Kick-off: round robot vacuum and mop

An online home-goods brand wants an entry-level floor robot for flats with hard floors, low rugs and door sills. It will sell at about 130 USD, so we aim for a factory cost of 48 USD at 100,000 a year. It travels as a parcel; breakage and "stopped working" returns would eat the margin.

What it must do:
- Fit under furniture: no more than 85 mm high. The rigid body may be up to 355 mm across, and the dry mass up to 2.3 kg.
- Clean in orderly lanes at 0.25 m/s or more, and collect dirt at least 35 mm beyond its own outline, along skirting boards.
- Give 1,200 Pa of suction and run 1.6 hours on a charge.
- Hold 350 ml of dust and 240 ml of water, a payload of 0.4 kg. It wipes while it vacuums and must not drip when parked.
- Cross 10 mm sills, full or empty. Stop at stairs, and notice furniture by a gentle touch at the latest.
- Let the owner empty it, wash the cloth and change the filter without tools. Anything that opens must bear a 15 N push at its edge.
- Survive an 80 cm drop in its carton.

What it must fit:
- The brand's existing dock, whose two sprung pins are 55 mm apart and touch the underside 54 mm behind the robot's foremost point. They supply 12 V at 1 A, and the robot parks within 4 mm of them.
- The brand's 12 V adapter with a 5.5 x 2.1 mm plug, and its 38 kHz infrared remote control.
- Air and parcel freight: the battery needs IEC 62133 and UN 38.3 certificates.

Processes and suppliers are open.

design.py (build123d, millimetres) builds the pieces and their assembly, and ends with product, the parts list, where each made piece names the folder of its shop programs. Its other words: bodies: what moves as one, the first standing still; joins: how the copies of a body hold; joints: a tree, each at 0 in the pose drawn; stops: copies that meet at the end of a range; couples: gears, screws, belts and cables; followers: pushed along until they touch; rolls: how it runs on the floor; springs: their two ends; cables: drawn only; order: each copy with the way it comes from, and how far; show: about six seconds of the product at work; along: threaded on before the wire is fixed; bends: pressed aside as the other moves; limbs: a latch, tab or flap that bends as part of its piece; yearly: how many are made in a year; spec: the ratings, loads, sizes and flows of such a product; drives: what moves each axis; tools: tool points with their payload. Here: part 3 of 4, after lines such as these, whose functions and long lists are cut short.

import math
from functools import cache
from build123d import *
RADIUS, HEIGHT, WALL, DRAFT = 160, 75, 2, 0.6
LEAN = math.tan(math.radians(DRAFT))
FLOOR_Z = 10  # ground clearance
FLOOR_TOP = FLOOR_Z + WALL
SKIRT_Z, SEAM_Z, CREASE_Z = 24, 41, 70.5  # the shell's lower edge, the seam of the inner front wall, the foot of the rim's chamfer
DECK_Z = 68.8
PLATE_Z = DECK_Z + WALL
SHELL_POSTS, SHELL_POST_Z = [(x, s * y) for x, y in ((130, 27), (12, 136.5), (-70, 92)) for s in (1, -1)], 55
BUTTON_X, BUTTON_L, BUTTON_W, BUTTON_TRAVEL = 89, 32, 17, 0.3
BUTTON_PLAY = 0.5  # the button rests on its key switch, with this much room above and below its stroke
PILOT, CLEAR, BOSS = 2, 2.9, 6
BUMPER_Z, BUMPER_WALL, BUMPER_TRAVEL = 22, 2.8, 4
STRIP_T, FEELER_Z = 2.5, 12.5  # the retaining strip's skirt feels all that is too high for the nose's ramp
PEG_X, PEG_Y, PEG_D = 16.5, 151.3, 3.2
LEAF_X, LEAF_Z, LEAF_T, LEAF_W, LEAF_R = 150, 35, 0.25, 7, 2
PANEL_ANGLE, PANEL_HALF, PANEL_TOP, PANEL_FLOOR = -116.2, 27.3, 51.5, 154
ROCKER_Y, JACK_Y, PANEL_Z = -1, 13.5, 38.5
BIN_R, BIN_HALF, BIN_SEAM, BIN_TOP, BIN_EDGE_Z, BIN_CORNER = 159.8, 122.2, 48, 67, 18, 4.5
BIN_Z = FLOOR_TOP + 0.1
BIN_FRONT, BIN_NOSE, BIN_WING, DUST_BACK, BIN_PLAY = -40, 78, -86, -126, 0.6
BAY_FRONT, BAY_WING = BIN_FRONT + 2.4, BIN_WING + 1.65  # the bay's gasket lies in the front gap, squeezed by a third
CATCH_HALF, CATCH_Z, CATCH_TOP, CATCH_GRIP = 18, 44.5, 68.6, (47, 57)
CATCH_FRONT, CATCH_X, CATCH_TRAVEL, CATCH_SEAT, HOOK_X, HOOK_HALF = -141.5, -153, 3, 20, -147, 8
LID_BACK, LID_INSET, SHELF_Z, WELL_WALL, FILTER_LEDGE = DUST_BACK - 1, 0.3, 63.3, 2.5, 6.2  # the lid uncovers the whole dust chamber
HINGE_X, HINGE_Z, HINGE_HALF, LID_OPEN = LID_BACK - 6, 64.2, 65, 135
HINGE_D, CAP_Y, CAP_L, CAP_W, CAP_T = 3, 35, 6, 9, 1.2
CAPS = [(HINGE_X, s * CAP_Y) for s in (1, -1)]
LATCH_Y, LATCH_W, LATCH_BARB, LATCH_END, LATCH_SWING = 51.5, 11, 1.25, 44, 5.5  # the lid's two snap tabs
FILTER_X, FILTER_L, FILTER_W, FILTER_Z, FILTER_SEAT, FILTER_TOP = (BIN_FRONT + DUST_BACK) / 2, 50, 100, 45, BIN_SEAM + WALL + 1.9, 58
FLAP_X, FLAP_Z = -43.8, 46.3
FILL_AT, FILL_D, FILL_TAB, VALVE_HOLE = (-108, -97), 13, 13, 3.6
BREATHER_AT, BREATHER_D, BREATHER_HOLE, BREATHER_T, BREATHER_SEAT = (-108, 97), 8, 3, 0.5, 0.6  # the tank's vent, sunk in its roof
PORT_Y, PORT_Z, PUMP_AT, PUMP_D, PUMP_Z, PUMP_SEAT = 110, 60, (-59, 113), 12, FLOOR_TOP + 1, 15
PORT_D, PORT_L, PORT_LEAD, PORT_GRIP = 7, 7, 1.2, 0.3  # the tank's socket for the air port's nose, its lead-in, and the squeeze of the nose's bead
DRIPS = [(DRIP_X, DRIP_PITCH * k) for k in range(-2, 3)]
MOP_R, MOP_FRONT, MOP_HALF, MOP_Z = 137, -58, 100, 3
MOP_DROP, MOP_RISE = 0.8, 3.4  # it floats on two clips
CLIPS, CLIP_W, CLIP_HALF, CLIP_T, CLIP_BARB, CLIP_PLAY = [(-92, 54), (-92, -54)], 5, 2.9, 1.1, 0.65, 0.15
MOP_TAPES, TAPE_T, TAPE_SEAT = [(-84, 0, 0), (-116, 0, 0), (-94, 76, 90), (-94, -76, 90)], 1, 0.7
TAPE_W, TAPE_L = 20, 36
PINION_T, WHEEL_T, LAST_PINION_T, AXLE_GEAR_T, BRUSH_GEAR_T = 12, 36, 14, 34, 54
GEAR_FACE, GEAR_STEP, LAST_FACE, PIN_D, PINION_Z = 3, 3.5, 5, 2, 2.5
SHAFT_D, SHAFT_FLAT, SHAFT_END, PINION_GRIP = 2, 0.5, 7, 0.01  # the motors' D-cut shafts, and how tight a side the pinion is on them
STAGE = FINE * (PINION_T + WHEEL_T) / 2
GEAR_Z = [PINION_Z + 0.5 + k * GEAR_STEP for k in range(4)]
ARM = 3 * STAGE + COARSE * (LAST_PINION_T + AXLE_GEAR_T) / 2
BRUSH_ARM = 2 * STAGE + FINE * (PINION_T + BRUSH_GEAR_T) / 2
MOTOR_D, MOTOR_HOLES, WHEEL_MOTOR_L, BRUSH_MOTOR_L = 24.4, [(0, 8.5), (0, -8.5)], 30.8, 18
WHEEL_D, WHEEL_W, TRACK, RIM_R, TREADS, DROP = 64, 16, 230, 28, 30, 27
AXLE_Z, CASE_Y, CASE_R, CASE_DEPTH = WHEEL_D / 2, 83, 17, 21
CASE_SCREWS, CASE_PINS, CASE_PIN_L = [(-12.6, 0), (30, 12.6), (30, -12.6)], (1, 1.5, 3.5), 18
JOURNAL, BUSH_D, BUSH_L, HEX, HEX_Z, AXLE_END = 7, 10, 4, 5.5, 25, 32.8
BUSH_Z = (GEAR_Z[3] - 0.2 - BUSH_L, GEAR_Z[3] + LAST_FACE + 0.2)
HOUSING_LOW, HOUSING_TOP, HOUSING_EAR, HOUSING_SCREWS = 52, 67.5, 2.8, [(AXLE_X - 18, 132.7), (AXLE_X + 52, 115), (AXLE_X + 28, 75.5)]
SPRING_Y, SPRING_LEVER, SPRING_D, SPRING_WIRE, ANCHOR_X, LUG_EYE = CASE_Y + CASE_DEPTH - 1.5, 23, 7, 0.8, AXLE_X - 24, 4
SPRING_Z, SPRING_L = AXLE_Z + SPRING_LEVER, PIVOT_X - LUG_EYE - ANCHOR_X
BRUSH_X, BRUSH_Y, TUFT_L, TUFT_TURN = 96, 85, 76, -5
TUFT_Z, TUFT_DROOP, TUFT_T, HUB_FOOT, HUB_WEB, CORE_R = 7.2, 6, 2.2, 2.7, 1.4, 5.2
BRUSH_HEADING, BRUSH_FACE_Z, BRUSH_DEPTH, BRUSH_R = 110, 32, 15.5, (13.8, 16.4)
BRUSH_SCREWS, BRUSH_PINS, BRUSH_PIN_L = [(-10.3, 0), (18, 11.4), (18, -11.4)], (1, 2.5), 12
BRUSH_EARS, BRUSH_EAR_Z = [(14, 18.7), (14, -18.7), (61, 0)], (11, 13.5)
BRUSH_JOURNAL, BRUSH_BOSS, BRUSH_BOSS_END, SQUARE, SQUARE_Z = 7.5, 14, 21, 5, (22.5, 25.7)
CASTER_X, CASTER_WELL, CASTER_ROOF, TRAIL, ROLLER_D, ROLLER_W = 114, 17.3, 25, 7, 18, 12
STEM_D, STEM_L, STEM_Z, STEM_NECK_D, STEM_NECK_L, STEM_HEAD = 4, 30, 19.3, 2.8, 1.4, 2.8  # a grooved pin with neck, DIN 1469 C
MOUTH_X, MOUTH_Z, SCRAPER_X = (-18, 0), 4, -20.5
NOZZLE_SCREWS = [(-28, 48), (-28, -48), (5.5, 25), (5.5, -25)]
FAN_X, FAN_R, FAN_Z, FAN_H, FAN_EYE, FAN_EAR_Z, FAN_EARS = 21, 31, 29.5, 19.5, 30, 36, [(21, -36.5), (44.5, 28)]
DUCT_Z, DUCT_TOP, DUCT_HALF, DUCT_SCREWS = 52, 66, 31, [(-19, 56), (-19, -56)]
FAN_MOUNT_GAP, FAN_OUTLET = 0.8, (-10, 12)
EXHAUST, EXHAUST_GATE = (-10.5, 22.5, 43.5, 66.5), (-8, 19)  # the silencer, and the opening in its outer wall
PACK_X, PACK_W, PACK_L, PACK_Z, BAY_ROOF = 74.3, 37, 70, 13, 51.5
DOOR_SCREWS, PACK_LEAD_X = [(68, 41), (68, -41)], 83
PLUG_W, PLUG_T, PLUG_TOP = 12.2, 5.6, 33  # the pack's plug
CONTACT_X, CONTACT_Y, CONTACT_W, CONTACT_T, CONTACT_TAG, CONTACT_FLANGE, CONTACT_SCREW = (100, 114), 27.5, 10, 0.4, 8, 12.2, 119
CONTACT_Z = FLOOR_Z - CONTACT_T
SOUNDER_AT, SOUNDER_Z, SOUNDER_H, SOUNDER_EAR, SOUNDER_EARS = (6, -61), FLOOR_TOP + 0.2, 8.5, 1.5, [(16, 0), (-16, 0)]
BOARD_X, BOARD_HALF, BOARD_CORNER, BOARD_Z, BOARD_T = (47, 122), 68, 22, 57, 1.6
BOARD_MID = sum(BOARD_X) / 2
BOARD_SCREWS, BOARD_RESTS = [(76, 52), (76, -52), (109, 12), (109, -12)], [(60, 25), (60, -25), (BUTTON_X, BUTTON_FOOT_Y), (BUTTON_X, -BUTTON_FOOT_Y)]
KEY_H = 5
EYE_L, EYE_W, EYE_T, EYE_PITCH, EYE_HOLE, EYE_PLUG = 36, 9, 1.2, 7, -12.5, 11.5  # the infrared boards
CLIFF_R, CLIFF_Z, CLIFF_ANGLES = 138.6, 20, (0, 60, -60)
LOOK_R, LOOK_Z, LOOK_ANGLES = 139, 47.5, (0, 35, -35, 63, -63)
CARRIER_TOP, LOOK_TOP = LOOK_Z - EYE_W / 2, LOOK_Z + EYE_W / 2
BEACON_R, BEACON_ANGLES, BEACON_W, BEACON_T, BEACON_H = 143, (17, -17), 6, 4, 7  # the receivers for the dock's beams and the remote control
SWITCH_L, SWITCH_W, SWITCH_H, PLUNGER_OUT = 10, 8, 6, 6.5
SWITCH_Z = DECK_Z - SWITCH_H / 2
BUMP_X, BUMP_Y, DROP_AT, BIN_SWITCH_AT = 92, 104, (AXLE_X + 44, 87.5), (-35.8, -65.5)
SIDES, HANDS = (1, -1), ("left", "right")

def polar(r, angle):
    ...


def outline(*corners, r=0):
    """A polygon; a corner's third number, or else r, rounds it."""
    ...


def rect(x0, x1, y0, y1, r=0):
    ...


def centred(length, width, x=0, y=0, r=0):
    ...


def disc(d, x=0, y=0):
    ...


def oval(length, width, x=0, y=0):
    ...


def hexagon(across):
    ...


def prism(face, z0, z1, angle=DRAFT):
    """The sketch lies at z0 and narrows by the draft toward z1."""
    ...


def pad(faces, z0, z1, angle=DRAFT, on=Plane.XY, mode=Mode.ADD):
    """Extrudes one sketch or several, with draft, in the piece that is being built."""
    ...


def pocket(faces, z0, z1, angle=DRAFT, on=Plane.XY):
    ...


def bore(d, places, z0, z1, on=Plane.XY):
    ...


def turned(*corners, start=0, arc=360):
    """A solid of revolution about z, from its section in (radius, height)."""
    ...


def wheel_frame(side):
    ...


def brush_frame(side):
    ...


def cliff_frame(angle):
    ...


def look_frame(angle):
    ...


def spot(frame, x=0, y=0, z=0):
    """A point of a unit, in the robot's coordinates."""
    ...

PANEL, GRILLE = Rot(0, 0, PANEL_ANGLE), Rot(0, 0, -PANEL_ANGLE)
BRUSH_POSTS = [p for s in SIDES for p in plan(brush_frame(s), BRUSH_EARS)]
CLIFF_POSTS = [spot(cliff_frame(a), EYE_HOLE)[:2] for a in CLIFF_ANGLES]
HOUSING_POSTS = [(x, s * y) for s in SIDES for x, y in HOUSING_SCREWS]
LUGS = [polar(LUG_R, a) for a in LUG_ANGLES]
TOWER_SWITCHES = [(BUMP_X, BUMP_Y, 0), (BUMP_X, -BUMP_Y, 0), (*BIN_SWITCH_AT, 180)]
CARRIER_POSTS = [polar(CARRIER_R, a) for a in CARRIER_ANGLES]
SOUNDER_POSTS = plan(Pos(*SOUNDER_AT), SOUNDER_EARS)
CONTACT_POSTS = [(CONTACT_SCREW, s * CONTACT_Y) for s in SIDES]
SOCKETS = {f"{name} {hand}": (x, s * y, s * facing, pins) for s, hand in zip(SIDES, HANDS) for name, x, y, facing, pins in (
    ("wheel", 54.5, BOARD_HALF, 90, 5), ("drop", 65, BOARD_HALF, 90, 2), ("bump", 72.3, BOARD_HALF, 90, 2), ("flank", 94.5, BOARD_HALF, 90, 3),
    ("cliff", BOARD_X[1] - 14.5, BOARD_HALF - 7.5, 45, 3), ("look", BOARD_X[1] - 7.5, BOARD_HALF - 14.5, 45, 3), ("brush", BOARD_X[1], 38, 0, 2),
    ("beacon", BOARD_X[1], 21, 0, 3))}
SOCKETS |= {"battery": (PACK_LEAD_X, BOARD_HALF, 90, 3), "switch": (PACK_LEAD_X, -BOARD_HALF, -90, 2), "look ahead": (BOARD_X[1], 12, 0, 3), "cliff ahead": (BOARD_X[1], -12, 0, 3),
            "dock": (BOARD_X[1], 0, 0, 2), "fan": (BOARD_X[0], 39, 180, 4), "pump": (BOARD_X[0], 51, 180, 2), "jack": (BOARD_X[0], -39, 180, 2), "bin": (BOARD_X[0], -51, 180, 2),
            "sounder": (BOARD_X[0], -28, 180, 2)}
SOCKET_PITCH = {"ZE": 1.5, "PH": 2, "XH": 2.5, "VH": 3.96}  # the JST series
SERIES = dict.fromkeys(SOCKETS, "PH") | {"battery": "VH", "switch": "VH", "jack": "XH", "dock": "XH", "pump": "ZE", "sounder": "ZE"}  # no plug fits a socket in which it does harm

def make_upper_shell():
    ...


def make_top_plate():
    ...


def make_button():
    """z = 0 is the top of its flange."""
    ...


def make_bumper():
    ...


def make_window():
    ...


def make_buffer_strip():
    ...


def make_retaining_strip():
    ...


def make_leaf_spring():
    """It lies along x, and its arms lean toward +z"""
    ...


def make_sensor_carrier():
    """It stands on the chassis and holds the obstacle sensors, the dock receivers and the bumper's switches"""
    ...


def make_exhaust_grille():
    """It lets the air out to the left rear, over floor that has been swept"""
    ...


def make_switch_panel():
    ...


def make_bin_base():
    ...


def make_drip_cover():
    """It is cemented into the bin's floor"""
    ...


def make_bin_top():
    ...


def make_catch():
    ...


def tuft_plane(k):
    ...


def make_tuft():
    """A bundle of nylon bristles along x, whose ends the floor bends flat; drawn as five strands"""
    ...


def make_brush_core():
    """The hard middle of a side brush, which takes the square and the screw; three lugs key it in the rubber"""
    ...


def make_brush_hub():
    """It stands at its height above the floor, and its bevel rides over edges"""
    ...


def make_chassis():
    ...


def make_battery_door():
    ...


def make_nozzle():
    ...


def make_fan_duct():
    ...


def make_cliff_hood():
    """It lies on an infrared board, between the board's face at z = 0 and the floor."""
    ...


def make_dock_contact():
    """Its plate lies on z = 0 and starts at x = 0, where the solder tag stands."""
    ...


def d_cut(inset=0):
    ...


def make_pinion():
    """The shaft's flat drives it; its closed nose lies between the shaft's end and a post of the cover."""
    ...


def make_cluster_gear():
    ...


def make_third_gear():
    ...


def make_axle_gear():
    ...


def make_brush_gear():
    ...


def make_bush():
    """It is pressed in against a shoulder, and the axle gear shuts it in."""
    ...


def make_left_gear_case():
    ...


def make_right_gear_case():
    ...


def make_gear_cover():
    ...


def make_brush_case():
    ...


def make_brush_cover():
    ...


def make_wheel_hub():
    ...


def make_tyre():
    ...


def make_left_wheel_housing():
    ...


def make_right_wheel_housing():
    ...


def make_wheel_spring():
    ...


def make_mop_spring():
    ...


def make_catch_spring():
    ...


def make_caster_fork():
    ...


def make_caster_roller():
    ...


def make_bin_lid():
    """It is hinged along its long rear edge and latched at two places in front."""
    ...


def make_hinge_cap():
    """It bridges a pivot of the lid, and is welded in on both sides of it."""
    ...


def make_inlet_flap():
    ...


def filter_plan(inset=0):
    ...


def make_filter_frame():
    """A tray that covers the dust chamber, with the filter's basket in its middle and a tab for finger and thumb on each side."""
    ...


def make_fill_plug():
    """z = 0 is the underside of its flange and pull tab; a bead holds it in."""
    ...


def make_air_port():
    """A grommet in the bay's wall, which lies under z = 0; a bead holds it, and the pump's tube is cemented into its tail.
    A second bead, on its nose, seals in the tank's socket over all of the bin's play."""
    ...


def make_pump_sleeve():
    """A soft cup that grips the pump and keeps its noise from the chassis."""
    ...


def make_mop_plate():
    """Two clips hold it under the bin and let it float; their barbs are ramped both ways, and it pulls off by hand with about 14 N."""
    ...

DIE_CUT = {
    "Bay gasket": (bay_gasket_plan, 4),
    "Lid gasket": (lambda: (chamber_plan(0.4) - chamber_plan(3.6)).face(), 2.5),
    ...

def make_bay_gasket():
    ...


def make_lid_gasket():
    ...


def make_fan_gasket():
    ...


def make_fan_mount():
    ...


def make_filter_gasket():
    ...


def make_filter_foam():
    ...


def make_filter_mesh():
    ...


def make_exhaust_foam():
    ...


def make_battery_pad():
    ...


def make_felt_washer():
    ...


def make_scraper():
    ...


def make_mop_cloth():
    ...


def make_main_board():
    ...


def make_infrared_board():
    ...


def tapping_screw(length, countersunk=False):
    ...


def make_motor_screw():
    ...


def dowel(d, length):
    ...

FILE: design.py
def make_caster_stem():
    """The ridges of its lower half bite into the fork and are drawn plain"""
    r, neck, head = STEM_D / 2, STEM_NECK_D / 2, STEM_L - STEM_HEAD
    with BuildPart() as stem:
        add(turned((0, 0), (r - 0.3, 0), (r, 0.3), (r, head - STEM_NECK_L), (neck, head - STEM_NECK_L), (neck, head), (r, head), (r, STEM_L - 1.2), (r - 0.7, STEM_L), (0, STEM_L)))
    return stem.part


def make_dock_receiver():
    """It looks along +x, and its three legs point up."""
    with BuildPart() as receiver:
        pad(rect(0, BEACON_T, -BEACON_W / 2, BEACON_W / 2), 0, BEACON_H, 0)
        add(Pos(BEACON_T, 0, 4) * Plane.YZ.location * turned((0, 0), (1.8, 0), (1.8, 1.6, 1.5), (0, 1.6)))
        pad([centred(0.4, 0.5, 0.6, 2.54 * k) for k in (-1, 0, 1)], BEACON_H, BEACON_H + 4, 0)
    return receiver.part


def motor_can(length, encoder):
    """The face is at z = 0; the wheel motor carries its encoder's board behind."""
    with BuildPart() as can:
        add(turned((0, -length - 1), (4, -length - 1), (4, -length), (MOTOR_D / 2, -length, 0.5), (MOTOR_D / 2, 0, 0.8), (3.2, 0), (3.2, 1.5), (0, 1.5)))
        pad([centred(0.5, 2, s * 9) for s in SIDES], -length, -length - 3.4, 0)
        if encoder:
            pad(disc(MOTOR_D - 0.4), -length - 1, -length - 2.6, 0)
            pad([centred(10, 3.4, 0, 9.4), centred(4, 1.6, 0, -8.6)], -length - 2.6, -length - 7, 0)
        bore(2.1, [(0, 0)], 1.5, -length - 3 if encoder else -length + 2)
        bore(2, MOTOR_HOLES, 0, -3)
    return can.part


def motor_shaft(length, encoder):
    with BuildPart() as shaft:
        pad(disc(SHAFT_D), PINION_Z, -length - 6 if encoder else -length + 2.2, 0)
        pad(d_cut(), PINION_Z, SHAFT_END, 0)
        if encoder:
            pad(disc(14), -length - 3, -length - 5.5, 0)
    return shaft.part


def make_fan_casing():
    ears = [(x - FAN_X, y) for x, y in FAN_EARS]
    scroll = lambda t: [disc(2 * (FAN_R - t)), rect(FAN_OUTLET[0] - FAN_X + t, FAN_OUTLET[1] - FAN_X - t, 0, EXHAUST[2] + t)]
    with BuildPart() as casing:
        pad(scroll(0), 0, FAN_H, 0)
        pad(disc(30), 0, -9, 0)
        pad([oval(16, 8).moved(Pos(x, y) * Rot(0, 0, math.degrees(math.atan2(y, x))) * Pos(-4, 0)) for x, y in ears], FAN_EAR_Z - FAN_Z, FAN_EAR_Z - FAN_Z + WALL, 0)
        pocket(scroll(1.5), 1.5, FAN_H - 1.5, 0)
        bore(FAN_EYE, [(0, 0)], FAN_H - 2, FAN_H)
        bore(3.08, [(0, 0)], 2, -7.2)
        bore(CLEAR, ears, 0, FAN_H)
    return casing.part


def make_fan_impeller():
    with BuildPart() as impeller:
        add(turned((0, -7), (1.5, -7), (1.5, 1.8), (FAN_R - 5, 1.8), (FAN_R - 5, 2.8), (7, 2.8), (3, 9), (0, 9)))
        pad([Rot(0, 0, 40 * k) * Pos(19.5, 0) * Rot(0, 0, 40) * centred(12, 1) for k in range(9)], 2.8, FAN_H - 3, 0)
        pad(disc(2 * FAN_R - 10) - disc(FAN_EYE), FAN_H - 3, FAN_H - 2, 0)
    return impeller.part


def make_battery():
    """Its keyed in-line plug lies against its end and comes out with it; the plug's two halves are drawn as one block"""
    with BuildPart() as pack:
        pad(centred(PACK_W, PACK_W, 0, PACK_W / 2, 9.2), -PACK_L / 2, PACK_L / 2, 0, Plane.XZ)
        pad(centred(PLUG_W, PLUG_T + 1, PACK_LEAD_X - PACK_X, (PACK_L + PLUG_T - 1) / 2, 0.5), 3, PLUG_TOP - PACK_Z, 0)
    return pack.part


def make_air_pump():
    with BuildPart() as pump:
        add(turned((0, 0), (PUMP_D / 2, 0), (PUMP_D / 2, 30, 1), (1.4, 30), (1.4, 34), (0, 34)))
        pad([centred(0.4, 2, s * 0.6, -PUMP_D / 2 - 0.5) for s in SIDES], 15, 17, 0)
    return pump.part


def make_pleated_filter():
    with BuildPart() as element:
        pad(filter_plan(2), 0, 8, 0)
        for k in range(22):
            pocket(outline((4.2 * k - 45.9, 8 * (k % 2)), (4.2 * k - 42.3, 8 * (k % 2)), (4.2 * k - 44.1, 7 - 6 * (k % 2))), FILTER_X - 21, FILTER_X + 21, 0, Plane.YZ)
    return element.part


def make_mop_tape():
    with BuildPart() as tape:
        pad(centred(TAPE_W, TAPE_L, r=3), 0, TAPE_T, 0)
    return tape.part


def make_tank_vent():
    """A membrane that lets air out of the tank and holds the water back"""
    with BuildPart() as vent:
        pad(disc(BREATHER_D), 0, BREATHER_T, 0)
    return vent.part


def duckbill(inward):
    """A valve that is pushed into a wall under z = 0, where a bead holds it; its bill points with the flow and is drawn open"""
    bead = -WALL - 1.2
    root, tip = (bead, bead - 3.5) if inward else (1, 4.5)
    with BuildPart() as valve:
        add(turned((0, 1), (3.2, 1), (3.2, 0), (2, 0), (2, -WALL - 0.1), (2.35, -WALL - 0.1), (1.9, bead), (0, bead)))
        add(prism(disc(3.6), root, tip, 0) & Plane.YZ.location * prism(outline((-2, root), (2, root), (0.8, tip), (-0.8, tip)), -2, 2, 0))
        bore(1, [(0, 0)], -8, 5)
    return valve.part


def make_sounder():
    """Its mouth faces +z."""
    with BuildPart() as sounder:
        pad(disc(24), 0, SOUNDER_H, 0)
        pad(oval(2 * SOUNDER_EARS[0][0] + 6, 6), 0, SOUNDER_EAR, 0)
        pad([centred(0.4, 1.6, s * 2, -8) for s in SIDES], 0, -2, 0)
        bore(14, [(0, 0)], SOUNDER_H, SOUNDER_H - 2)
        bore(CLEAR, SOUNDER_EARS, 0, SOUNDER_H)
    return sounder.part


def make_switch_body():
    with BuildPart() as body:
        pad(centred(SWITCH_W, SWITCH_H), 0, -SWITCH_L, 0)
        pad([centred(0.4, 1.6, s * 1.8) for s in SIDES], -SWITCH_L, -SWITCH_L - 3, 0)
        bore(2.6, [(0, 0)], 0, -8.6)
    return body.part


def make_switch_plunger():
    with BuildPart() as plunger:
        add(turned((0, -4), (1.25, -4), (1.25, PLUNGER_OUT, 0.8), (0, PLUNGER_OUT)))
    return plunger.part


def make_key_body():
    with BuildPart() as body:
        pad(centred(6, 6), 0, 3.5, 0)
        bore(3.6, [(0, 0)], 3.5, 1.5 - BUTTON_TRAVEL)
    return body.part


def make_key_stem():
    with BuildPart() as stem:
        pad(disc(3.5), 1.5, KEY_H, 0)
    return stem.part


def make_rocker_switch():
    with BuildPart() as switch:
        pad(centred(10.5, 15, r=0.8), 0, 1.5, 0)
        pad(centred(8.85, 12.85), 0, -11, 0)
        pocket([centred(5.4, 2.8, 0, s * 6.4) for s in SIDES], 0, -9, 0)
        pad([outline(*[(s * y, z) for y, z in ((5.7, -9.5), (6.3, -9.5), (6.4, -5), (6.95, -WALL - 0.05), (6.4, -WALL - 0.05), (6.4, -0.6), (5.8, -0.6))]) for s in SIDES], -2, 2, 0, Plane.YZ)  # its two clips
        pad([centred(3.6, 0.6, 0, s * 3) for s in SIDES], -11, -16, 0)
        pad(outline((-5.4, 1.5), (5.4, 1.5), (5.4, 4.2), (0, 2.7), (-5.4, 2.2)), -3.4, 3.4, 0, Plane.YZ)
    return switch.part


def make_jack():
    with BuildPart() as jack:
        add(turned((0, -13), (3.25, -13), (3.25, -8), (4, -8), (4, 0), (5, 0), (5, 2), (2.85, 2), (2.85, -7), (1, -7), (1, 0.5, 0.6), (0, 0.5)))
    return jack.part


def make_jack_nut():
    with BuildPart() as nut:
        pad(hexagon(13) - disc(8), 0, 4, 0)
    return nut.part


# Where the copies stand
FLIP = Rot(180, 0, 0)
ARMS, DRIVES = [wheel_frame(s) for s in SIDES], [brush_frame(s) for s in SIDES]
BRUSHES = [Pos(BRUSH_X, s * BRUSH_Y) * Rot(0, 0, s * BRUSH_HEADING - TUFT_TURN) for s in SIDES]
WHEEL_MOTORS = [arm * Rot(0, 0, 90 - 90 * s) for arm, s in zip(ARMS, SIDES)]
EYES = [frame * Pos(0, 0, -EYE_T) for frame in [*map(cliff_frame, CLIFF_ANGLES), *map(look_frame, LOOK_ANGLES)]]
DROP_PRESS = PLUNGER_OUT - (HOUSING_LOW - AXLE_Z - CASE_R + (CASE_DEPTH - DROP_AT[1] + CASE_Y) * LEAN)
BIN_PRESS = PLUNGER_OUT - (BIN_SWITCH_AT[0] - BIN_FRONT + LID_INSET)
SWITCHES = [*[Pos(DROP_AT[0], s * DROP_AT[1], HOUSING_LOW) * Rot(0, 0, 90) * FLIP for s in SIDES], *[Pos(x, y, SWITCH_Z) * Rot(0, 0, a) * Plane.YZ.location for x, y, a in TOWER_SWITCHES]]
PRESSED = [DROP_PRESS, DROP_PRESS, 0, 0, BIN_PRESS]
ON_PANEL = lambda y, x=PANEL_FLOOR: PANEL * Pos(x, y, PANEL_Z) * Plane.YZ.location
KEY = Pos(BUTTON_X, 0, BOARD_Z + BOARD_T)
BEACONS = [Rot(0, 0, a) * Pos(BEACON_R, 0, CARRIER_TOP) for a in BEACON_ANGLES]
SCREWS = {
    **{f"{hand} cover": [arm * Pos(x, y, CASE_DEPTH) for x, y in CASE_SCREWS] for hand, arm in zip(HANDS, ARMS)},
    **{f"{hand} hub": [arm * Pos(ARM, 0, AXLE_END + WALL)] for hand, arm in zip(HANDS, ARMS)},  # the hexagon carries the torque, as the square does at a brush
    **{f"{hand} brush cover": [drive * Pos(x, y, BRUSH_DEPTH) for x, y in BRUSH_SCREWS] for hand, drive in zip(HANDS, DRIVES)},
    "housings": [Pos(x, y, AXLE_Z + HOUSING_EAR) for x, y in HOUSING_POSTS],
    "brush drives": [Pos(x, y, BRUSH_FACE_Z - BRUSH_EAR_Z[0]) for x, y in BRUSH_POSTS],
    "cliff sensors": [Pos(x, y, CLIFF_Z + EYE_T) for x, y in CLIFF_POSTS],
    "fan": [Pos(x, y, FAN_EAR_Z + WALL) for x, y in FAN_EARS],
    "duct": [Pos(x, y, DUCT_Z + WALL) for x, y in DUCT_SCREWS],
    "board": [Pos(x, y, BOARD_Z + BOARD_T) for x, y in BOARD_SCREWS],
    "shell": [Pos(x, y, SHELL_POST_Z - WALL) * FLIP for x, y in SHELL_POSTS],
    "sensor carrier": [Pos(x, y, CARRIER_TOP) for x, y in CARRIER_POSTS],
    "sounder": [Pos(x, y, SOUNDER_Z + SOUNDER_H) for x, y in SOUNDER_POSTS],
    **{f"{hand} brush hub": [drive * Pos(BRUSH_ARM, 0, SQUARE_Z[1] + HUB_WEB)] for hand, drive in zip(HANDS, DRIVES)},
}
ON_BAY_WALL = Pos(BAY_FRONT + 0.25 - DECK_Z * LEAN, 0) * Rot(0, DRAFT, 0) * Plane.YZ.location

if __name__ == "__main__":
    screw, short_screw, flat_screw, motor_screw = tapping_screw(8), tapping_screw(6), tapping_screw(8, True), make_motor_screw()
    pinion, cluster_gear, third_gear, axle_gear, brush_gear, bush = make_pinion(), make_cluster_gear(), make_third_gear(), make_axle_gear(), make_brush_gear(), make_bush()
    gear_cover, brush_case, brush_cover, hub, tyre, spring = make_gear_cover(), make_brush_case(), make_brush_cover(), make_wheel_hub(), make_tyre(), make_wheel_spring()
    wheel_motor, wheel_rotor, brush_motor, brush_rotor = motor_can(WHEEL_MOTOR_L, True), motor_shaft(WHEEL_MOTOR_L, True), motor_can(BRUSH_MOTOR_L, False), motor_shaft(BRUSH_MOTOR_L, False)
    long_pin, short_pin, brush_hub, felt, contact = dowel(PIN_D, CASE_PIN_L), dowel(PIN_D, BRUSH_PIN_L), make_brush_hub(), make_felt_washer(), make_dock_contact()
    eye, shade, switch, plunger, mount, tape, cap = make_infrared_board(), make_cliff_hood(), make_switch_body(), make_switch_plunger(), make_fan_mount(), make_mop_tape(), make_hinge_cap()
    brush_core, receiver, mop_spring, drip_valve = make_brush_core(), make_dock_receiver(), make_mop_spring(), duckbill(False)
    assembly = Compound(children=[
        make_chassis(),  # Chassis-1
        make_upper_shell(),  # Upper shell-1
        Pos(0, 0, PLATE_Z) * make_top_plate(),  # Top plate-1
        Pos(BUTTON_X, 0, PLATE_Z - BUTTON_PLAY) * make_button(),  # Button-1

        make_bumper(),  # Bumper-1
        make_window(),  # Window-1
        make_buffer_strip(),  # Buffer strip-1
        make_retaining_strip(),  # Retaining strip-1
        Pos(LEAF_X, 0, LEAF_Z) * Plane.YZ.location * make_leaf_spring(),  # Leaf spring-1
        PANEL * make_switch_panel(),  # Switch panel-1
        GRILLE * make_exhaust_grille(),  # Exhaust grille-1
        ON_PANEL(ROCKER_Y) * make_rocker_switch(),  # Rocker switch-1
        ON_PANEL(JACK_Y) * make_jack(),  # Jack-1
        ON_PANEL(JACK_Y, PANEL_FLOOR - WALL - 4) * Rot(0, 0, 30) * make_jack_nut(),  # Jack nut-1
        ARMS[0] * make_left_gear_case(),  # Left gear case-1
        ARMS[1] * make_right_gear_case(),  # Right gear case-1
        *[arm * gear_cover for arm in ARMS],  # Gear cover
        *[place * wheel_motor for place in WHEEL_MOTORS],  # Wheel motor
        *[arm * wheel_rotor for arm in ARMS],  # Wheel rotor
        *[box * Pos(0, 0, PINION_Z) * pinion for box in ARMS + DRIVES],  # Pinion
        *[box * Pos((k + 1) * STAGE, 0, GEAR_Z[k]) * cluster_gear for box in ARMS + DRIVES for k in range(2)],  # Cluster gear
        *[arm * Pos(3 * STAGE, 0, GEAR_Z[2]) * third_gear for arm in ARMS],  # Third gear
        *[arm * Pos(ARM, 0) * axle_gear for arm in ARMS],  # Axle gear
        *[arm * Pos(ARM, 0, z) * bush for arm in ARMS for z in BUSH_Z],  # Bush
        *[arm * Pos((k + 1) * STAGE, 0, z) * long_pin for arm in ARMS for k, z in enumerate(CASE_PINS)],  # Long pin
        *[arm * Pos(ARM, 0) * hub for arm in ARMS],  # Wheel hub
        *[arm * Pos(ARM, 0) * tyre for arm in ARMS],  # Tyre
        make_left_wheel_housing(),  # Left wheel housing-1
        make_right_wheel_housing(),  # Right wheel housing-1
        *[Pos(ANCHOR_X, s * SPRING_Y, SPRING_Z) * Plane.YZ.location * spring for s in SIDES],  # Wheel spring
        *[drive * brush_case for drive in DRIVES],  # Brush case
        *[drive * brush_cover for drive in DRIVES],  # Brush cover
        *[drive * brush_motor for drive in DRIVES],  # Brush motor
        *[drive * brush_rotor for drive in DRIVES],  # Brush rotor
        *[drive * Pos(BRUSH_ARM, 0) * brush_gear for drive in DRIVES],  # Brush gear
        *[drive * Pos((k + 1) * STAGE, 0, z) * short_pin for drive in DRIVES for k, z in enumerate(BRUSH_PINS)],  # Short pin
        *[drive * Pos(BRUSH_ARM, 0, BRUSH_BOSS_END) * felt for drive in DRIVES],  # Felt washer
        *[place * brush_core for place in BRUSHES],  # Brush core
        *[place * brush_hub for place in BRUSHES],  # Brush hub
        *[place * tuft_plane(k).location * make_tuft() for place in BRUSHES for k in range(3)],  # Tuft
        Pos(CASTER_X, 0) * make_caster_fork(),  # Caster fork-1
        Pos(CASTER_X - TRAIL, 0, ROLLER_D / 2) * Plane.XZ.location * make_caster_roller(),  # Caster roller-1
        Pos(CASTER_X - TRAIL, 9, ROLLER_D / 2) * Plane.XZ.location * dowel(3, 18),  # Caster pin-1
        Pos(CASTER_X, 0, STEM_Z) * make_caster_stem(),  # Caster stem-1
        make_nozzle(),  # Nozzle-1
        Pos(SCRAPER_X - 0.75, 0, (FLOOR_Z - 0.5) / 2) * Plane.YZ.location * make_scraper(),  # Scraper-1
        Pos(FAN_X, 0, FAN_Z) * make_fan_casing(),  # Fan-1
        Pos(FAN_X, 0, FAN_Z) * make_fan_impeller(),  # Fan impeller-1
        *[Pos(x, y, FAN_EAR_Z - FAN_MOUNT_GAP) * mount for x, y in FAN_EARS],  # Fan mount
        make_fan_duct(),  # Fan duct-1
        Pos(FAN_X, 0, DUCT_Z - DIE_CUT["Fan gasket"][1]) * make_fan_gasket(),  # Fan gasket-1
        ON_BAY_WALL * Pos(0, 0, -DIE_CUT["Bay gasket"][1]) * make_bay_gasket(),  # Bay gasket-1
        Pos(0, EXHAUST[3], 0) * Plane.XZ.location * make_exhaust_foam(),  # Exhaust foam-1
        Pos(*PUMP_AT, FLOOR_TOP) * make_pump_sleeve(),  # Pump sleeve-1
        Pos(*PUMP_AT, PUMP_Z) * make_air_pump(),  # Air pump-1
        Pos(BAY_WING + 0.15, PORT_Y, PORT_Z) * Rot(0, -90, 0) * make_air_port(),  # Air port-1
        Pos(PACK_X, 0, PACK_Z) * make_battery(),  # Battery-1
        Pos(PACK_X, 0, BAY_ROOF - 2) * make_battery_pad(),  # Battery pad-1
        make_battery_door(),  # Battery door-1
        *[Pos(CONTACT_X[0], s * CONTACT_Y, CONTACT_Z) * contact for s in SIDES],  # Dock contact
        Pos(BOARD_MID, 0, BOARD_Z) * make_main_board(),  # Main board-1
        KEY * make_key_body(),  # Key switch-1
        KEY * make_key_stem(),  # Key stem-1
        *[place * eye for place in EYES],  # Infrared board
        make_sensor_carrier(),  # Sensor carrier-1
        *[place * receiver for place in BEACONS],  # Dock receiver
        Pos(*SOUNDER_AT, SOUNDER_Z + SOUNDER_H) * FLIP * make_sounder(),  # Sounder-1
        *[cliff_frame(a) * shade for a in CLIFF_ANGLES],  # Cliff hood
        *[place * switch for place in SWITCHES],  # Limit switch
        *[place * Pos(0, 0, -depth) * plunger for place, depth in zip(SWITCHES, PRESSED)],  # Switch plunger
        make_bin_base(),  # Bin base-1
        make_bin_top(),  # Bin top-1
        make_drip_cover(),  # Drip cover-1
        make_catch(),  # Catch-1
        Pos(CATCH_X, 0, CATCH_SEAT) * make_catch_spring(),  # Catch spring-1
        make_inlet_flap(),  # Inlet flap-1
        make_bin_lid(),  # Bin lid-1
        Pos(0, 0, BIN_TOP - WALL - DIE_CUT["Lid gasket"][1]) * make_lid_gasket(),  # Lid gasket-1
        *[Pos(x, y, BIN_TOP - CAP_T) * Rot(0, 0, 90) * cap for x, y in CAPS],  # Hinge cap
        make_filter_frame(),  # Filter frame-1
        Pos(0, 0, FILTER_SEAT - DIE_CUT["Filter gasket"][1]) * make_filter_gasket(),  # Filter gasket-1
        Pos(0, 0, FILTER_Z + 1.5) * make_filter_mesh(),  # Filter mesh-1
        Pos(0, 0, FILTER_Z + 2) * make_filter_foam(),  # Filter foam-1
        Pos(0, 0, FILTER_Z + 5) * make_pleated_filter(),  # Pleated filter-1
        Pos(*FILL_AT, BIN_TOP - 1.6) * make_fill_plug(),  # Fill plug-1
        Pos(*BREATHER_AT, BIN_TOP - BREATHER_SEAT) * make_tank_vent(),  # Tank vent-1
        *[Pos(x, y, BIN_Z) * FLIP * drip_valve for x, y in DRIPS],  # Drip valve
        Pos(BIN_WING - PORT_L, PORT_Y, PORT_Z) * Plane.YZ.location * duckbill(True),  # Air valve-1
        make_mop_plate(),  # Mop plate-1
        *[Pos(x, y, MOP_Z + WALL) * mop_spring for x, y in CLIPS],  # Mop spring
        *[Pos(x, y, MOP_Z + TAPE_SEAT - TAPE_T) * Rot(0, 0, a) * tape for x, y, a in MOP_TAPES],  # Mop tape
        make_mop_cloth(),  # Mop cloth-1
        *[place * screw for places in SCREWS.values() for place in places],  # Screw
        *[box * Pos(x, y, WALL) * motor_screw for box in ARMS + DRIVES for x, y in MOTOR_HOLES],  # Motor screw
        *[Pos(x, y, CONTACT_FLANGE) * FLIP * short_screw for x, y in CONTACT_POSTS],  # Short screw
        Pos(LEAF_X + LEAF_T, 0, LEAF_Z) * Plane.YZ.location * short_screw,  # Short screw-3
        *[Pos(x, y, BUMPER_Z - STRIP_T) * FLIP * flat_screw for x, y in LUGS],  # Countersunk screw
        *[Pos(x, y, FLOOR_Z) * FLIP * flat_screw for x, y in DOOR_SCREWS],  # Countersunk screw
        *[Pos(x, y, FLOOR_Z - WALL) * FLIP * flat_screw for x, y in NOZZLE_SCREWS],  # Countersunk screw
    ])


def copies(name, *numbers):
    return [f"{name}-{n}" for n in numbers]


def screws(group):
    groups = list(SCREWS)
    first = sum(len(SCREWS[g]) for g in groups[:groups.index(group)]) + 1
    return copies("Screw", *range(first, first + len(SCREWS[group])))


def put(names, way, travel, **more):
    return {"put": [names] if isinstance(names, str) else names, "from": list(way), "travel": travel, **more}


def group(name, first, *steps):
    return {"group": name, "steps": [{"put": [first]}, *steps]}


def hinge(name, on, at, axis, moves=None, **more):
    return {"name": name, "type": "hinge", "on": on, "moves": moves or name, "at": list(at), "axis": list(axis), **more}


def slide(name, on, at, axis, span, **more):
    return {"name": name, "type": "slide", "on": on, "moves": name, "at": list(at), "axis": list(axis), "range": span, **more}


def mesh(follows, drive, ratio, follower, driver):
    return {"follows": follows, "drive": drive, "ratio": -ratio, "between": [follower, driver]}


UP, DOWN, AHEAD, ASTERN = (0, 0, 1), (0, 0, -1), (1, 0, 0), (-1, 0, 0)
OUTWARD = (*polar(1, PANEL_ANGLE), 0)
INWARD = (*polar(-1, PANEL_ANGLE), 0)
WHEEL_RPM, BRUSH_RPM, FAN_RPM = 5800, 6000, 15000  # at the motors
WHEEL_RATIO = (WHEEL_T / PINION_T) ** 3 * AXLE_GEAR_T / LAST_PINION_T
BRUSH_RATIO = (WHEEL_T / PINION_T) ** 2 * BRUSH_GEAR_T / PINION_T
bodies, joins, joints, stops, couples, followers, springs, drives, units = {"body": ["Chassis-1"]}, [], [], [], [], [], [], [], []

# The two wheel modules and the two brush drives
for n, (s, hand, arm, drive) in enumerate(zip(SIDES, HANDS, ARMS, DRIVES), 1):
    case, housing, cover, out, inward = f"{hand.title()} gear case-1", f"{hand.title()} wheel housing-1", f"Gear cover-{n}", (0, s, 0), (0, -s, 0)
    pins, bushes, motor_screws = copies("Long pin", *range(3 * n - 2, 3 * n + 1)), copies("Bush", 2 * n - 1, 2 * n), copies("Motor screw", 2 * n - 1, 2 * n)
    train = [f"Pinion-{n}", *copies("Cluster gear", 2 * n - 1, 2 * n), f"Third gear-{n}", f"Axle gear-{n}"]
    shafts = [f"{hand} wheel rotor", *[f"{hand} wheel gear {k}" for k in (1, 2, 3)], f"{hand} wheel"]
    bodies[f"{hand} arm"] = [case, cover, f"Wheel motor-{n}", *pins, *bushes, *motor_screws, *screws(f"{hand} cover")]
    bodies |= {shaft: [gear] for shaft, gear in zip(shafts, train)}
    bodies[shafts[0]] += [f"Wheel rotor-{n}"]
    bodies[shafts[4]] += [f"Wheel hub-{n}", f"Tyre-{n}", *screws(f"{hand} hub")]
    bodies[f"{hand} drop switch"] = [f"Switch plunger-{n}"]
    joins += [[train[0], f"Wheel rotor-{n}", "press"], [bushes[0], case, "press"], [bushes[1], cover, "press"], [f"Tyre-{n}", f"Wheel hub-{n}", "overmould"]]
    joints += [hinge(f"{hand} suspension", "body", spot(arm, z=10), (0, -1, 0), f"{hand} arm", range=[0, DROP], lifted=True),
               *[hinge(shaft, f"{hand} arm", spot(arm, x, 0, z), (0, 1, 0)) for shaft, x, z in zip(shafts, (0, STAGE, 2 * STAGE, 3 * STAGE, ARM), (0, 6, 10, 14, 16))],
               slide(f"{hand} drop switch", "body", spot(SWITCHES[n - 1]), DOWN, [0, DROP_PRESS])]
    stops += [{"joint": f"{hand} suspension", "at": 0, "between": [case, housing]}, {"joint": f"{hand} suspension", "at": DROP, "between": [case, "Chassis-1"]}]
    couples += [mesh(shafts[k], shafts[k + 1], AXLE_GEAR_T / LAST_PINION_T if k == 3 else WHEEL_T / PINION_T, train[k], train[k + 1]) for k in (3, 2, 1, 0)]
    followers += [{"joint": f"{hand} drop switch", "between": [f"Switch plunger-{n}", case], "toward": 1}]
    springs += [{"copy": f"Wheel spring-{n}", "from": ["body", [ANCHOR_X, s * SPRING_Y, SPRING_Z]], "to": [f"{hand} arm", [ANCHOR_X + SPRING_L, s * SPRING_Y, SPRING_Z]]}]
    drives += [{"joint": f"{hand} wheel", "by": [f"Wheel motor-{n}", f"Wheel rotor-{n}"], "rated": 0.06, "peak": 0.3, "speed": round(6 * WHEEL_RPM / WHEEL_RATIO)}]
    units += [group(f"{hand} gear cover", cover, put(bushes[1], inward, 8)),
              group(f"{hand} wheel", f"Wheel hub-{n}", {"put": [f"Tyre-{n}"], "in_place": "poured"}),  # injected round the hub in a second mould
              group(f"{hand} arm", case, put([f"Wheel motor-{n}", f"Wheel rotor-{n}"], inward, 15), put(motor_screws, out, 25), put(train[0], out, 22), put([*pins, bushes[0]], out, 25),
                    *[put(gear, out, 25) for gear in train[1:]], put(f"@{hand} gear cover", out, 25), put(screws(f"{hand} cover"), out, 15), put(f"@{hand} wheel", out, 15), put(screws(f"{hand} hub"), out, 15))]

    case, cover = f"Brush case-{n}", f"Brush cover-{n}"
    pins, tufts = copies("Short pin", 2 * n - 1, 2 * n), copies("Tuft", *range(3 * n - 2, 3 * n + 1))
    train = [f"Pinion-{n + 2}", *copies("Cluster gear", 2 * n + 3, 2 * n + 4), f"Brush gear-{n}"]
    shafts = [f"{hand} brush rotor", *[f"{hand} brush gear {k}" for k in (1, 2)], f"{hand} brush"]
    bodies |= {shaft: [gear] for shaft, gear in zip(shafts, train)}
    bodies[shafts[0]] += [f"Brush rotor-{n}"]
    bodies[shafts[3]] += [f"Brush core-{n}", f"Brush hub-{n}", *tufts, *screws(f"{hand} brush hub")]
    joins += [[train[0], f"Brush rotor-{n}", "press"], *[[f"Brush hub-{n}", insert, "overmould"] for insert in (f"Brush core-{n}", *tufts)]]
    joints += [hinge(shaft, "body", spot(drive, x, 0, z), UP) for shaft, x, z in zip(shafts, (0, STAGE, 2 * STAGE, BRUSH_ARM), (0, 6, 10, 14))]
    couples += [mesh(shafts[k], shafts[k + 1], (BRUSH_GEAR_T if k == 2 else WHEEL_T) / PINION_T, train[k], train[k + 1]) for k in (2, 1, 0)]
    drives += [{"joint": f"{hand} brush", "by": [f"Brush motor-{n}", f"Brush rotor-{n}"], "rated": 0.02, "peak": 0.06, "speed": round(6 * BRUSH_RPM / BRUSH_RATIO)}]
    units += [group(f"{hand} brush drive", case, put([f"Brush motor-{n}", f"Brush rotor-{n}"], UP, 15), put(copies("Motor screw", 2 * n + 3, 2 * n + 4), DOWN, 20), put(train[0], DOWN, 18), put(pins, DOWN, 18),
                    *[put(gear, DOWN, 20) for gear in train[1:]], put(cover, DOWN, 20), put(screws(f"{hand} brush cover"), DOWN, 15)),
              {"group": f"{hand} brush", "steps": [{"put": [f"Brush core-{n}", *tufts]}, {"put": [f"Brush hub-{n}"], "in_place": "poured"}]}]  # injected round the core and the tufts' roots

    bodies[f"{hand} bump switch"] = [f"Switch plunger-{n + 2}"]
    joints += [slide(f"{hand} bump switch", "body", spot(SWITCHES[n + 1]), ASTERN, [0, BUMPER_TRAVEL])]
    followers += [{"joint": f"{hand} bump switch", "between": [f"Switch plunger-{n + 2}", "Bumper-1"], "toward": -1}]


def headings(points, start, end):
    return [Vector(*start).normalized(), *[((b - a).normalized() + (c - b).normalized()).normalized() for a, b, c in zip(points, points[1:], points[2:])], Vector(*end)]


def cable(d, finish, points, start, end, body="body"):
    """A cable through these points; its first end lies on that body."""
    points = [Vector(*p) for p in points]
    through = [[body if k == 0 else "body", [round(v, 2) for v in p], [round(v, 3) for v in w]] for k, (p, w) in enumerate(zip(points, headings(points, start, end)))]
    return {"d": d, "finish": finish, "through": through}


def lead(socket, d, terminals, start, *way, first=0, body="body"):
    """Cores that run side by side, each from its terminal to its pin in a socket of the main board."""
    x, y, facing, pins = SOCKETS[socket]
    mouth, inward, across = Vector(x, y, BOARD_Z + BOARD_T + 2.2), Vector(*polar(-1, facing)), Vector(*polar(1, facing + 90))
    way, sideways, count = [Vector(*p) for p in way], [across], len(terminals)
    for heading in headings([Vector(*terminals[count // 2]), *way, mouth], start, inward)[-2:0:-1]:
        sideways.insert(0, (sideways[0] - heading * sideways[0].dot(heading)).normalized())
    colours = CORES.get(socket.split()[0], CORES[pins])
    return [cable(d, f"{colours[first + k]} plastic", [terminal, *[p + side * d * (k - (count - 1) / 2) for p, side in zip(way, sideways)],
                                                     mouth + across * SOCKET_PITCH[SERIES[socket]] * (first + k - (pins - 1) / 2)], start, inward, body) for k, terminal in enumerate(terminals)]


# Rails: the pack gives 7.4 V, 3.3 A in use and 4.7 A at most on a sill, through its own protection, fuse F1 and the rocker switch (leads "battery" and "switch"), which cuts every drive.
#   12 V, 1 A comes from the jack or the dock contacts (leads "jack" and "dock") to the charger U5. The step-down converter U2 makes 3.3 V, 0.4 A at most, for the controller U1, the gyroscope U4 and the sensors.
# Wheel motors, 0.3 A running and 1 A at their limit: the H-bridges U3 and U6, whose shunts U1 reads; their encoders go to U1 by the same five-core leads "wheel".
# Brush motors, 0.13 A: Q1 and Q2, leads "brush". U1 reads their shunts and stops them at 0.27 A, the peak torque; the resettable fuses F2 and F3 back it up.
#   The right socket has its poles the other way round, so both brushes sweep inward.
# Air pump, 0.1 A: Q3, lead "pump". Sounder, 0.08 A: Q5, lead "sounder". Fan, 1.8 A: its own driver, with speed command and tachometer in the four-core lead "fan".
# Infrared boards, leads "cliff", "look" and "flank": the receivers are always on, and Q4 pulses the emitters' return, so U1's converter takes the daylight from each echo.
# Dock receivers: inputs of U1, leads "beacon". Limit switches: inputs of U1, leads "drop", "bump" and "bin". There are no brakes.
CORES = {2: ("red", "black"), 3: ("red", "yellow", "black"), 4: ("blue", "yellow", "black", "red"), 5: ("blue", "green", "black", "red", "yellow"), "beacon": ("red", "black", "yellow")}
EYE_PLUGS = [[spot(place, EYE_PLUG + k * SOCKET_PITCH["PH"], 0, -6) for k in (-1, 0, 1)] for place in EYES]
SWITCH_TAGS = [[spot(place, s * 1.8, 0, -SWITCH_L - 2.5) for s in SIDES] for place in SWITCHES]
cables = [
    *lead("battery", 1.7, [(PACK_LEAD_X + 3.5 * k, (PACK_L + PLUG_T) / 2, PLUG_TOP) for k in (1, 0, -1)], UP,
          *[(PACK_LEAD_X, y, z) for y, z in ((41, 42), (50, 45), (60, 38), (71, 34), (81, 40), (83, 51), (77, 59.5))]),  # its slack lets the plug come out of the bay
    *lead("switch", 1.7, [spot(ON_PANEL(ROCKER_Y), 0, s * 3, -16) for s in SIDES], INWARD, (-57, -109, 46), (-51, -93, 56), (-37, -86, 62), (-18, -81, 63), (10, -76, 64), (44, -77, 65), (66, -84, 65), (80, -80, 62)),
    *lead("jack", 1.3, [spot(ON_PANEL(JACK_Y), s * 2, 0, -13) for s in SIDES], (0.05, 1, 0), (-51, -118, 40), (-51, -101, 46), (-46, -89, 53), (-33, -83, 56.5), (-16, -74, 57), (5, -55, 58), (30, -40, 60)),
    *lead("bin", 1, SWITCH_TAGS[4], AHEAD, (-8, -64.5, 65), (25, -53, 62)),
    *lead("sounder", 1, [(SOUNDER_AT[0] + s * 2, SOUNDER_AT[1] + 8, SOUNDER_Z + SOUNDER_H + 2) for s in SIDES], UP, (10, -51, 35), (22, -44, 48), (34, -32, 57)),
    *lead("fan", 1.3, [(FAN_X + x, y, FAN_Z + 14) for x, y in (polar(FAN_R, 75 - 2.5 * k) for k in range(4))], (0.3, 0.9, 0.3), (33, 36, 47), (35, 39, 55)),
    *lead("pump", 1, [(PUMP_AT[0] + s * 0.6, PUMP_AT[1] - 7.2, PUMP_Z + 16) for s in SIDES], (0, -1, 0), (-56, 97, 35), (-50, 90, 47), (-40, 86, 57), (-24, 78, 60), (-5, 66, 60), (30, 52, 60.8)),
    cable(3.5, "clear", [(*PUMP_AT, PUMP_Z + 34), (-60, 112.8, 53), (-66.5, 111.5, PORT_Z - 0.8), (BAY_WING + 7.15, PORT_Y, PORT_Z)], UP, ASTERN),  # the pump's silicone tube
    *lead("cliff ahead", 1, EYE_PLUGS[0], UP, (138, 8, 33), (133, -6, 40), (132, -12, 52)),
    *lead("look ahead", 1, EYE_PLUGS[3], ASTERN, (125, 12, 45.5), (123, 15, 39), (128, 18, 35.5), (132.5, 18.5, 42), (132.5, 17.5, 53), (129, 13.5, 60)),
]
for n, (s, hand) in enumerate(zip(SIDES, HANDS)):
    way = lambda *points: [(x, s * y, z) for x, y, z in points]
    cables += [
        *lead(f"wheel {hand}", 1, [spot(WHEEL_MOTORS[n], 5 * s, 9.4, -WHEEL_MOTOR_L - 3.2 - 0.85 * k) for k in range(5)], ASTERN,
              *way((32, 51, 45), (29.5, 63, 53), (37, 75.5, 58), (50, 77, 60.8)), body=f"{hand} arm"),
        *lead(f"drop {hand}", 1, SWITCH_TAGS[n], AHEAD, *way((46, 87.5, 62), (60, 85, 59.5), (65, 77, 60))),
        *lead(f"bump {hand}", 1, SWITCH_TAGS[n + 2], (-0.85, -s * 0.5, 0), *way((75, 97, 64), (73.5, 86, 60), (72.3, 76, 60))),
        *lead(f"brush {hand}", 1, [spot(DRIVES[n], k * 9, 0, -BRUSH_MOTOR_L - 2) for k in SIDES], AHEAD, *way((124, 45, 51), (131, 41, 54), (129.5, 38.5, 59.8))),
        *lead(f"cliff {hand}", 1, EYE_PLUGS[n + 1], UP, *way((83, 108, 34), (95, 94, 37.5), (105, 81, 46), (112, 73, 54), (112.5, 66.5, 60))),
        *lead(f"look {hand}", 1, EYE_PLUGS[n + 4], polar(-1, s * LOOK_ANGLES[1]), *way((98.5, 79, 49), (108, 68, 51), (119, 63, 55), (119.5, 59.5, 60))),
        *lead(f"flank {hand}", 1, EYE_PLUGS[n + 6], polar(-1, s * LOOK_ANGLES[3]), *way((50, 115.5, 46), (56, 111.5, 43), (67, 111, 43), (74.5, 101, 46), (83, 91, 51), (93, 86, 56), (94.5, 76, 60))),
        *lead(f"beacon {hand}", 1, [spot(BEACONS[n], 0.6, 2.54 * k, BEACON_H + 4) for k in (-1, 0, 1)], UP, *way((137, 37, 61), (137.5, 28, 63), (132, 21, 61))),
        *lead("dock", 1.3, [(CONTACT_X[0] + CONTACT_T / 2, s * CONTACT_Y, CONTACT_Z + CONTACT_TAG)], UP, *way((104, 26, 27), (116, 20, 34), (123, 9, 43), (128.5, 2, 54)), first=1 - n),
    ]

MADE = {
    "ABS": {"#f2f1f2 plastic": ["Upper shell", "Top plate", "Bumper"],
            "black plastic": ["Chassis", "Retaining strip", "Switch panel", "Exhaust grille", "Wheel hub", "Left wheel housing", "Right wheel housing", "Nozzle", "Fan duct", "Battery door", "Cliff hood", "Sensor carrier", "Catch"],
            "#23292a plastic": ["Bin base", "Bin top", "Drip cover", "Bin lid", "Hinge cap", "Mop plate"], "grey plastic": ["Filter frame"], "clear": ["Inlet flap"]},
    "PC": {"#cfcfd1 plastic": ["Button"], "#16181a plastic": ["Window"]},
    "acetal (POM)": {"white plastic": ["Cluster gear", "Third gear", "Axle gear", "Brush gear"], "black plastic": ["Caster fork"]},
    "PA6": {"white plastic": ["Caster roller", "Pinion"], "black plastic": ["Brush case", "Brush cover", "Brush core"]},
    "PA6-GF30": {"black plastic": ["Left gear case", "Right gear case", "Gear cover"]},
    "TPE": {"dark grey rubber": ["Tyre"], "black rubber": ["Brush hub"]},
    "rubber NBR": {"black rubber": ["Buffer strip", "Scraper", "Fan mount"]},
    "silicone": {"blue rubber": ["Fill plug", "Air port", "Pump sleeve"]},
    "foam": {"dark grey foam": ["Bay gasket", "Lid gasket", "Fan gasket", "Filter gasket", "Filter foam", "Exhaust foam", "Battery pad"]},
    "felt": {"grey felt": ["Felt washer"]},
    "fabric": {"white fabric": ["Filter mesh"], "light blue fabric": ["Mop cloth"]},
    "brass C260": {"nickel": ["Dock contact"]},
    "sintered bronze": {"bronze": ["Bush"]},
    "stainless spring steel 301": {"stainless steel": ["Leaf spring"]},
    "stainless steel 304": {"stainless steel": ["Wheel spring", "Catch spring", "Mop spring"]},
    "FR4": {"green": ["Main board", "Infrared board"]},
}
pieces = {name: {"folder": name.lower().replace(" ", "_"), "material": material, "finish": finish} for material, looks in MADE.items() for finish, names in looks.items() for name in names}
pieces["Leaf spring"]["flexible"] = True
bought = lambda name, finish, material, grams, **more: {"bought": name, "finish": finish, "material": material, "grams": grams, **more}
MOTOR_THREADS = [{"male": False, "d": 2, "pitch": 0.4, "from": [x, y, 0], "to": [x, y, -3]} for x, y in MOTOR_HOLES]
WHEEL_MOTOR, BRUSH_MOTOR = "DC motor 370, 7.4 V 2 W 5800 rpm, 6 mN m at 1 A, with Hall encoder", "DC motor 320, 7.4 V 1 W 6000 rpm"
FAN, LIMIT_SWITCH, KEY_SWITCH = "brushless fan motor with blower housing and impeller, 7.4 V 13 W 1200 Pa", "plunger limit switch 12 V 0.1 A, 4.5 mm stroke, 0.3 N", "tactile switch 6 x 6 x 5, 12 V 50 mA"
pieces |= {
    "Screw": {"bought": "TAPPING 2.6x8"}, "Short screw": {"bought": "TAPPING 2.6x6"},
    "Caster stem": bought(f"grooved pin with neck DIN 1469 C, {STEM_D} x {STEM_L}", "zinc steel", "steel", 2.9),
    "Dock receiver": bought("infrared receiver module 38 kHz, 3.3 V 1 mA", "black plastic", "epoxy", 0.4),
    "Motor screw": {"bought": "ISO7045 M2x4"},  # bought with a patch of thread lock
    "Long pin": {"bought": f"ISO2338 2x{CASE_PIN_L}"}, "Short pin": {"bought": f"ISO2338 2x{BRUSH_PIN_L}"},
    "Caster pin": bought("knurled pin 3 x 18", "zinc steel", "steel", 1),  # its knurl of 3.25 bites into one cheek of the fork and is drawn plain
    "Jack": {"bought": "JACK 5.5x2.1", "finish": "blackened steel"}, "Jack nut": {"bought": "ISO4035 M8x1"},
    "Countersunk screw": bought("countersunk thread-forming screw 2.6 x 8", "zinc steel", "steel", 0.3, threads=[{"male": True, "d": 2.6, "pitch": -1.17, "from": [0, 0, -1.4], "to": [0, 0, -8]}]),
    "Wheel motor": bought(WHEEL_MOTOR, "zinc steel", "steel", 51, threads=MOTOR_THREADS), "Wheel rotor": bought(WHEEL_MOTOR, "blackened steel", "steel", 3),
    "Brush motor": bought(BRUSH_MOTOR, "zinc steel", "steel", 28, threads=MOTOR_THREADS), "Brush rotor": bought(BRUSH_MOTOR, "steel", "steel", 0.6),
    "Fan": bought(FAN, "black plastic", "PBT", 70), "Fan impeller": bought(FAN, "grey plastic", "PBT", 12),
    "Air pump": bought("diaphragm air pump 7.4 V 0.7 W, 100 ml/min at 0.03 bar", "grey plastic", "ABS", 12),
    "Battery": bought("lithium-ion battery pack 2S2P 7.4 V 5200 mAh with protection board, thermistor and plug", "blue plastic", "PVC", 198),
    "Sounder": bought("magnetic buzzer 3.3 V 0.25 W, 24 mm, with mounting ears", "black plastic", "ABS", 4),
    "Drip valve": bought("duckbill check valve 4 mm, opens at 0.02 bar", "blue rubber", "silicone", 0.1), "Air valve": bought("duckbill check valve 4 mm, flanged inlet", "blue rubber", "silicone", 0.1),
    "Rocker switch": bought("rocker switch KCD11, 30 V 6 A", "black plastic", "PA6", 2),
    "Limit switch": bought(LIMIT_SWITCH, "black plastic", "PA6", 0.8), "Switch plunger": bought(LIMIT_SWITCH, "red plastic", "acetal", 0.1),
    "Key switch": bought(KEY_SWITCH, "black plastic", "PA6", 0.2), "Key stem": bought(KEY_SWITCH, "black plastic", "PA6", 0.05),
    "Tuft": bought("bundle of nylon bristles, 0.2 mm filament", "black plastic", "PA6", 0.4, flexible=True),
    "Pleated filter": bought("pleated air filter element 96 x 46 x 8 with felt edging", "white plastic", "paper", 7),
    "Mop tape": bought("hook-and-loop tape 20 mm, self-adhesive", "white fabric", "fabric", 0.4),
    "Tank vent": bought("self-adhesive ePTFE vent membrane 8 mm, 10 ml/min at 0.02 bar through a 3 mm hole", "white fabric", "fabric", 0.02),
}

VALVES, TAPES = [*copies("Drip valve", *range(1, len(DRIPS) + 1)), "Air valve-1"], copies("Mop tape", *range(1, len(MOP_TAPES) + 1))
MOP_SPRINGS, UNLATCHED = copies("Mop spring", 1, 2), {f"{hand} latch": LATCH_SWING for hand in HANDS}
product = {
    "name": "Round robot vacuum and mop",
    "yearly": 100000,
    "pieces": pieces,
    "bodies": bodies | {
        "bumper": ["Bumper-1", "Window-1", "Buffer strip-1", "Retaining strip-1", *copies("Countersunk screw", *range(1, 7))],
        "caster": ["Caster fork-1", "Caster pin-1", "Caster stem-1"], "caster roller": ["Caster roller-1"],
        "fan": ["Fan impeller-1"], "button": ["Button-1"], "key": ["Key stem-1"], "bin switch": ["Switch plunger-5"],
        "bin": ["Bin base-1", "Bin top-1", "Drip cover-1", *copies("Hinge cap", 1, 2), "Filter frame-1", "Filter gasket-1", "Filter mesh-1", "Filter foam-1", "Pleated filter-1", "Fill plug-1", "Tank vent-1", *VALVES,
                "Catch spring-1"],
        "mop": ["Mop plate-1", *MOP_SPRINGS, *TAPES, "Mop cloth-1"],
        "catch": ["Catch-1"], "lid": ["Bin lid-1", "Lid gasket-1"], "flap": ["Inlet flap-1"]},
    "joins": joins + [
        ["Top plate-1", "Upper shell-1", "glue"],  # double-sided tape, which peels off for service
        ["Window-1", "Bumper-1", "glue"], ["Buffer strip-1", "Bumper-1", "glue"], ["Rocker switch-1", "Switch panel-1", "snap"],
        ["Caster pin-1", "Caster fork-1", "press"], ["Caster stem-1", "Caster fork-1", "press"], ["Caster stem-1", "Chassis-1", "snap"],
        ["Scraper-1", "Nozzle-1", "glue"], ["Fan gasket-1", "Fan duct-1", "glue"],
        *[[foam, "Chassis-1", "glue"] for foam in ("Bay gasket-1", "Exhaust foam-1", "Battery pad-1")],
        ["Pump sleeve-1", "Chassis-1", "press"], ["Air pump-1", "Pump sleeve-1", "press"], ["Air port-1", "Chassis-1", "press"], ["Key switch-1", "Main board-1", "solder"],
        ["Bin top-1", "Bin base-1", "weld"], *[[c, "Bin top-1", "weld"] for c in copies("Hinge cap", 1, 2)],  # ultrasonic
        ["Drip cover-1", "Bin base-1", "glue"], ["Mop plate-1", "Drip cover-1", "snap"], *[[c, "Mop plate-1", "press"] for c in MOP_SPRINGS],
        ["Lid gasket-1", "Bin lid-1", "glue"], ["Filter gasket-1", "Filter frame-1", "glue"], ["Filter gasket-1", "Bin top-1", "rests"],  # the shut lid holds the filter down
        ["Pleated filter-1", "Filter frame-1", "press"], ["Fill plug-1", "Bin top-1", "press"], ["Tank vent-1", "Bin top-1", "glue"], *[[c, "Drip cover-1", "press"] for c in VALVES[:-1]], [VALVES[-1], "Bin top-1", "press"],
        *[[tape, "Mop plate-1", "glue"] for tape in TAPES],
        *[[tape, "Mop cloth-1", "sew"] for tape in TAPES]],
    "joints": joints + [
        slide("bumper", "body", (PEG_X, 0, SKIRT_Z), ASTERN, [0, BUMPER_TRAVEL]),  # struck at one side it also turns a little, and works that side's switch first
        hinge("caster", "body", (CASTER_X, 0, CASTER_ROOF + 6), UP), hinge("caster roller", "caster", (CASTER_X - TRAIL, 0, ROLLER_D / 2), (0, 1, 0)),
        hinge("fan", "body", (FAN_X, 0, FAN_Z), DOWN),
        slide("button", "body", (BUTTON_X, 0, DECK_Z), DOWN, [0, BUTTON_TRAVEL]), slide("key", "body", spot(KEY, z=3), DOWN, [0, BUTTON_TRAVEL]),
        slide("bin", "body", (BIN_WING, 0, BIN_SEAM), ASTERN, [0, 125], comes_out=True, after={"catch": CATCH_TRAVEL}, holds_by=["Catch-1", "Upper shell-1"]),
        slide("bin switch", "body", spot(SWITCHES[4]), ASTERN, [0, BIN_PRESS]),
        slide("catch", "bin", (CATCH_X, 0, CATCH_GRIP[1]), DOWN, [0, CATCH_TRAVEL]),
        slide("mop", "bin", (CLIPS[0][0], 0, BIN_Z + WALL), UP, [-MOP_DROP, MOP_RISE], lifted=True),  # it also tilts a little on its clips
        hinge("lid", "bin", (HINGE_X, 0, HINGE_Z), (0, -1, 0), range=[0, LID_OPEN], after={"catch": CATCH_TRAVEL, "bin": 125, **UNLATCHED}, holds_by=["Bin lid-1", "Bin top-1"]),
        hinge("flap", "bin", (FLAP_X, 0, FLAP_Z), (0, 1, 0), range=[0, 75], holds_by="load")],
    "limbs": [{"name": name, "of": "Bin lid-1", "box": [[BIN_FRONT - 0.2, s * LATCH_Y - LATCH_W, LATCH_END - 1], [BIN_FRONT + 3, s * LATCH_Y + LATCH_W, HINGE_Z]],
               "at": [BIN_FRONT + 0.75, s * LATCH_Y, HINGE_Z], "axis": [0, -1, 0], "range": [0, LATCH_SWING]} for s, name in zip(SIDES, UNLATCHED)],

    "stops": stops + [
        *[{"joint": "bumper", "at": at, "between": ["Retaining strip-1", "Chassis-1"]} for at in (0, BUMPER_TRAVEL)],
        {"joint": "catch", "at": 0, "between": ["Catch-1", "Bin top-1"]}, {"joint": "catch", "at": CATCH_TRAVEL, "between": ["Catch-1", "Bin base-1"]},
        {"joint": "bin", "at": 0, "between": ["Bin base-1", "Chassis-1"]}, {"joint": "lid", "at": LID_OPEN, "between": ["Bin lid-1", "Bin top-1"]},
        {"joint": "mop", "at": -MOP_DROP, "between": ["Mop plate-1", "Drip cover-1"]}, {"joint": "mop", "at": MOP_RISE, "between": ["Mop plate-1", "Bin base-1"]},
        {"joint": "flap", "at": 0, "between": ["Inlet flap-1", "Bin base-1"]}],
    "couples": couples,
    "followers": followers + [{"joint": "key", "between": ["Key stem-1", "Button-1"], "toward": -1}, {"joint": "bin switch", "between": ["Switch plunger-5", "Bin lid-1"], "toward": 1}],
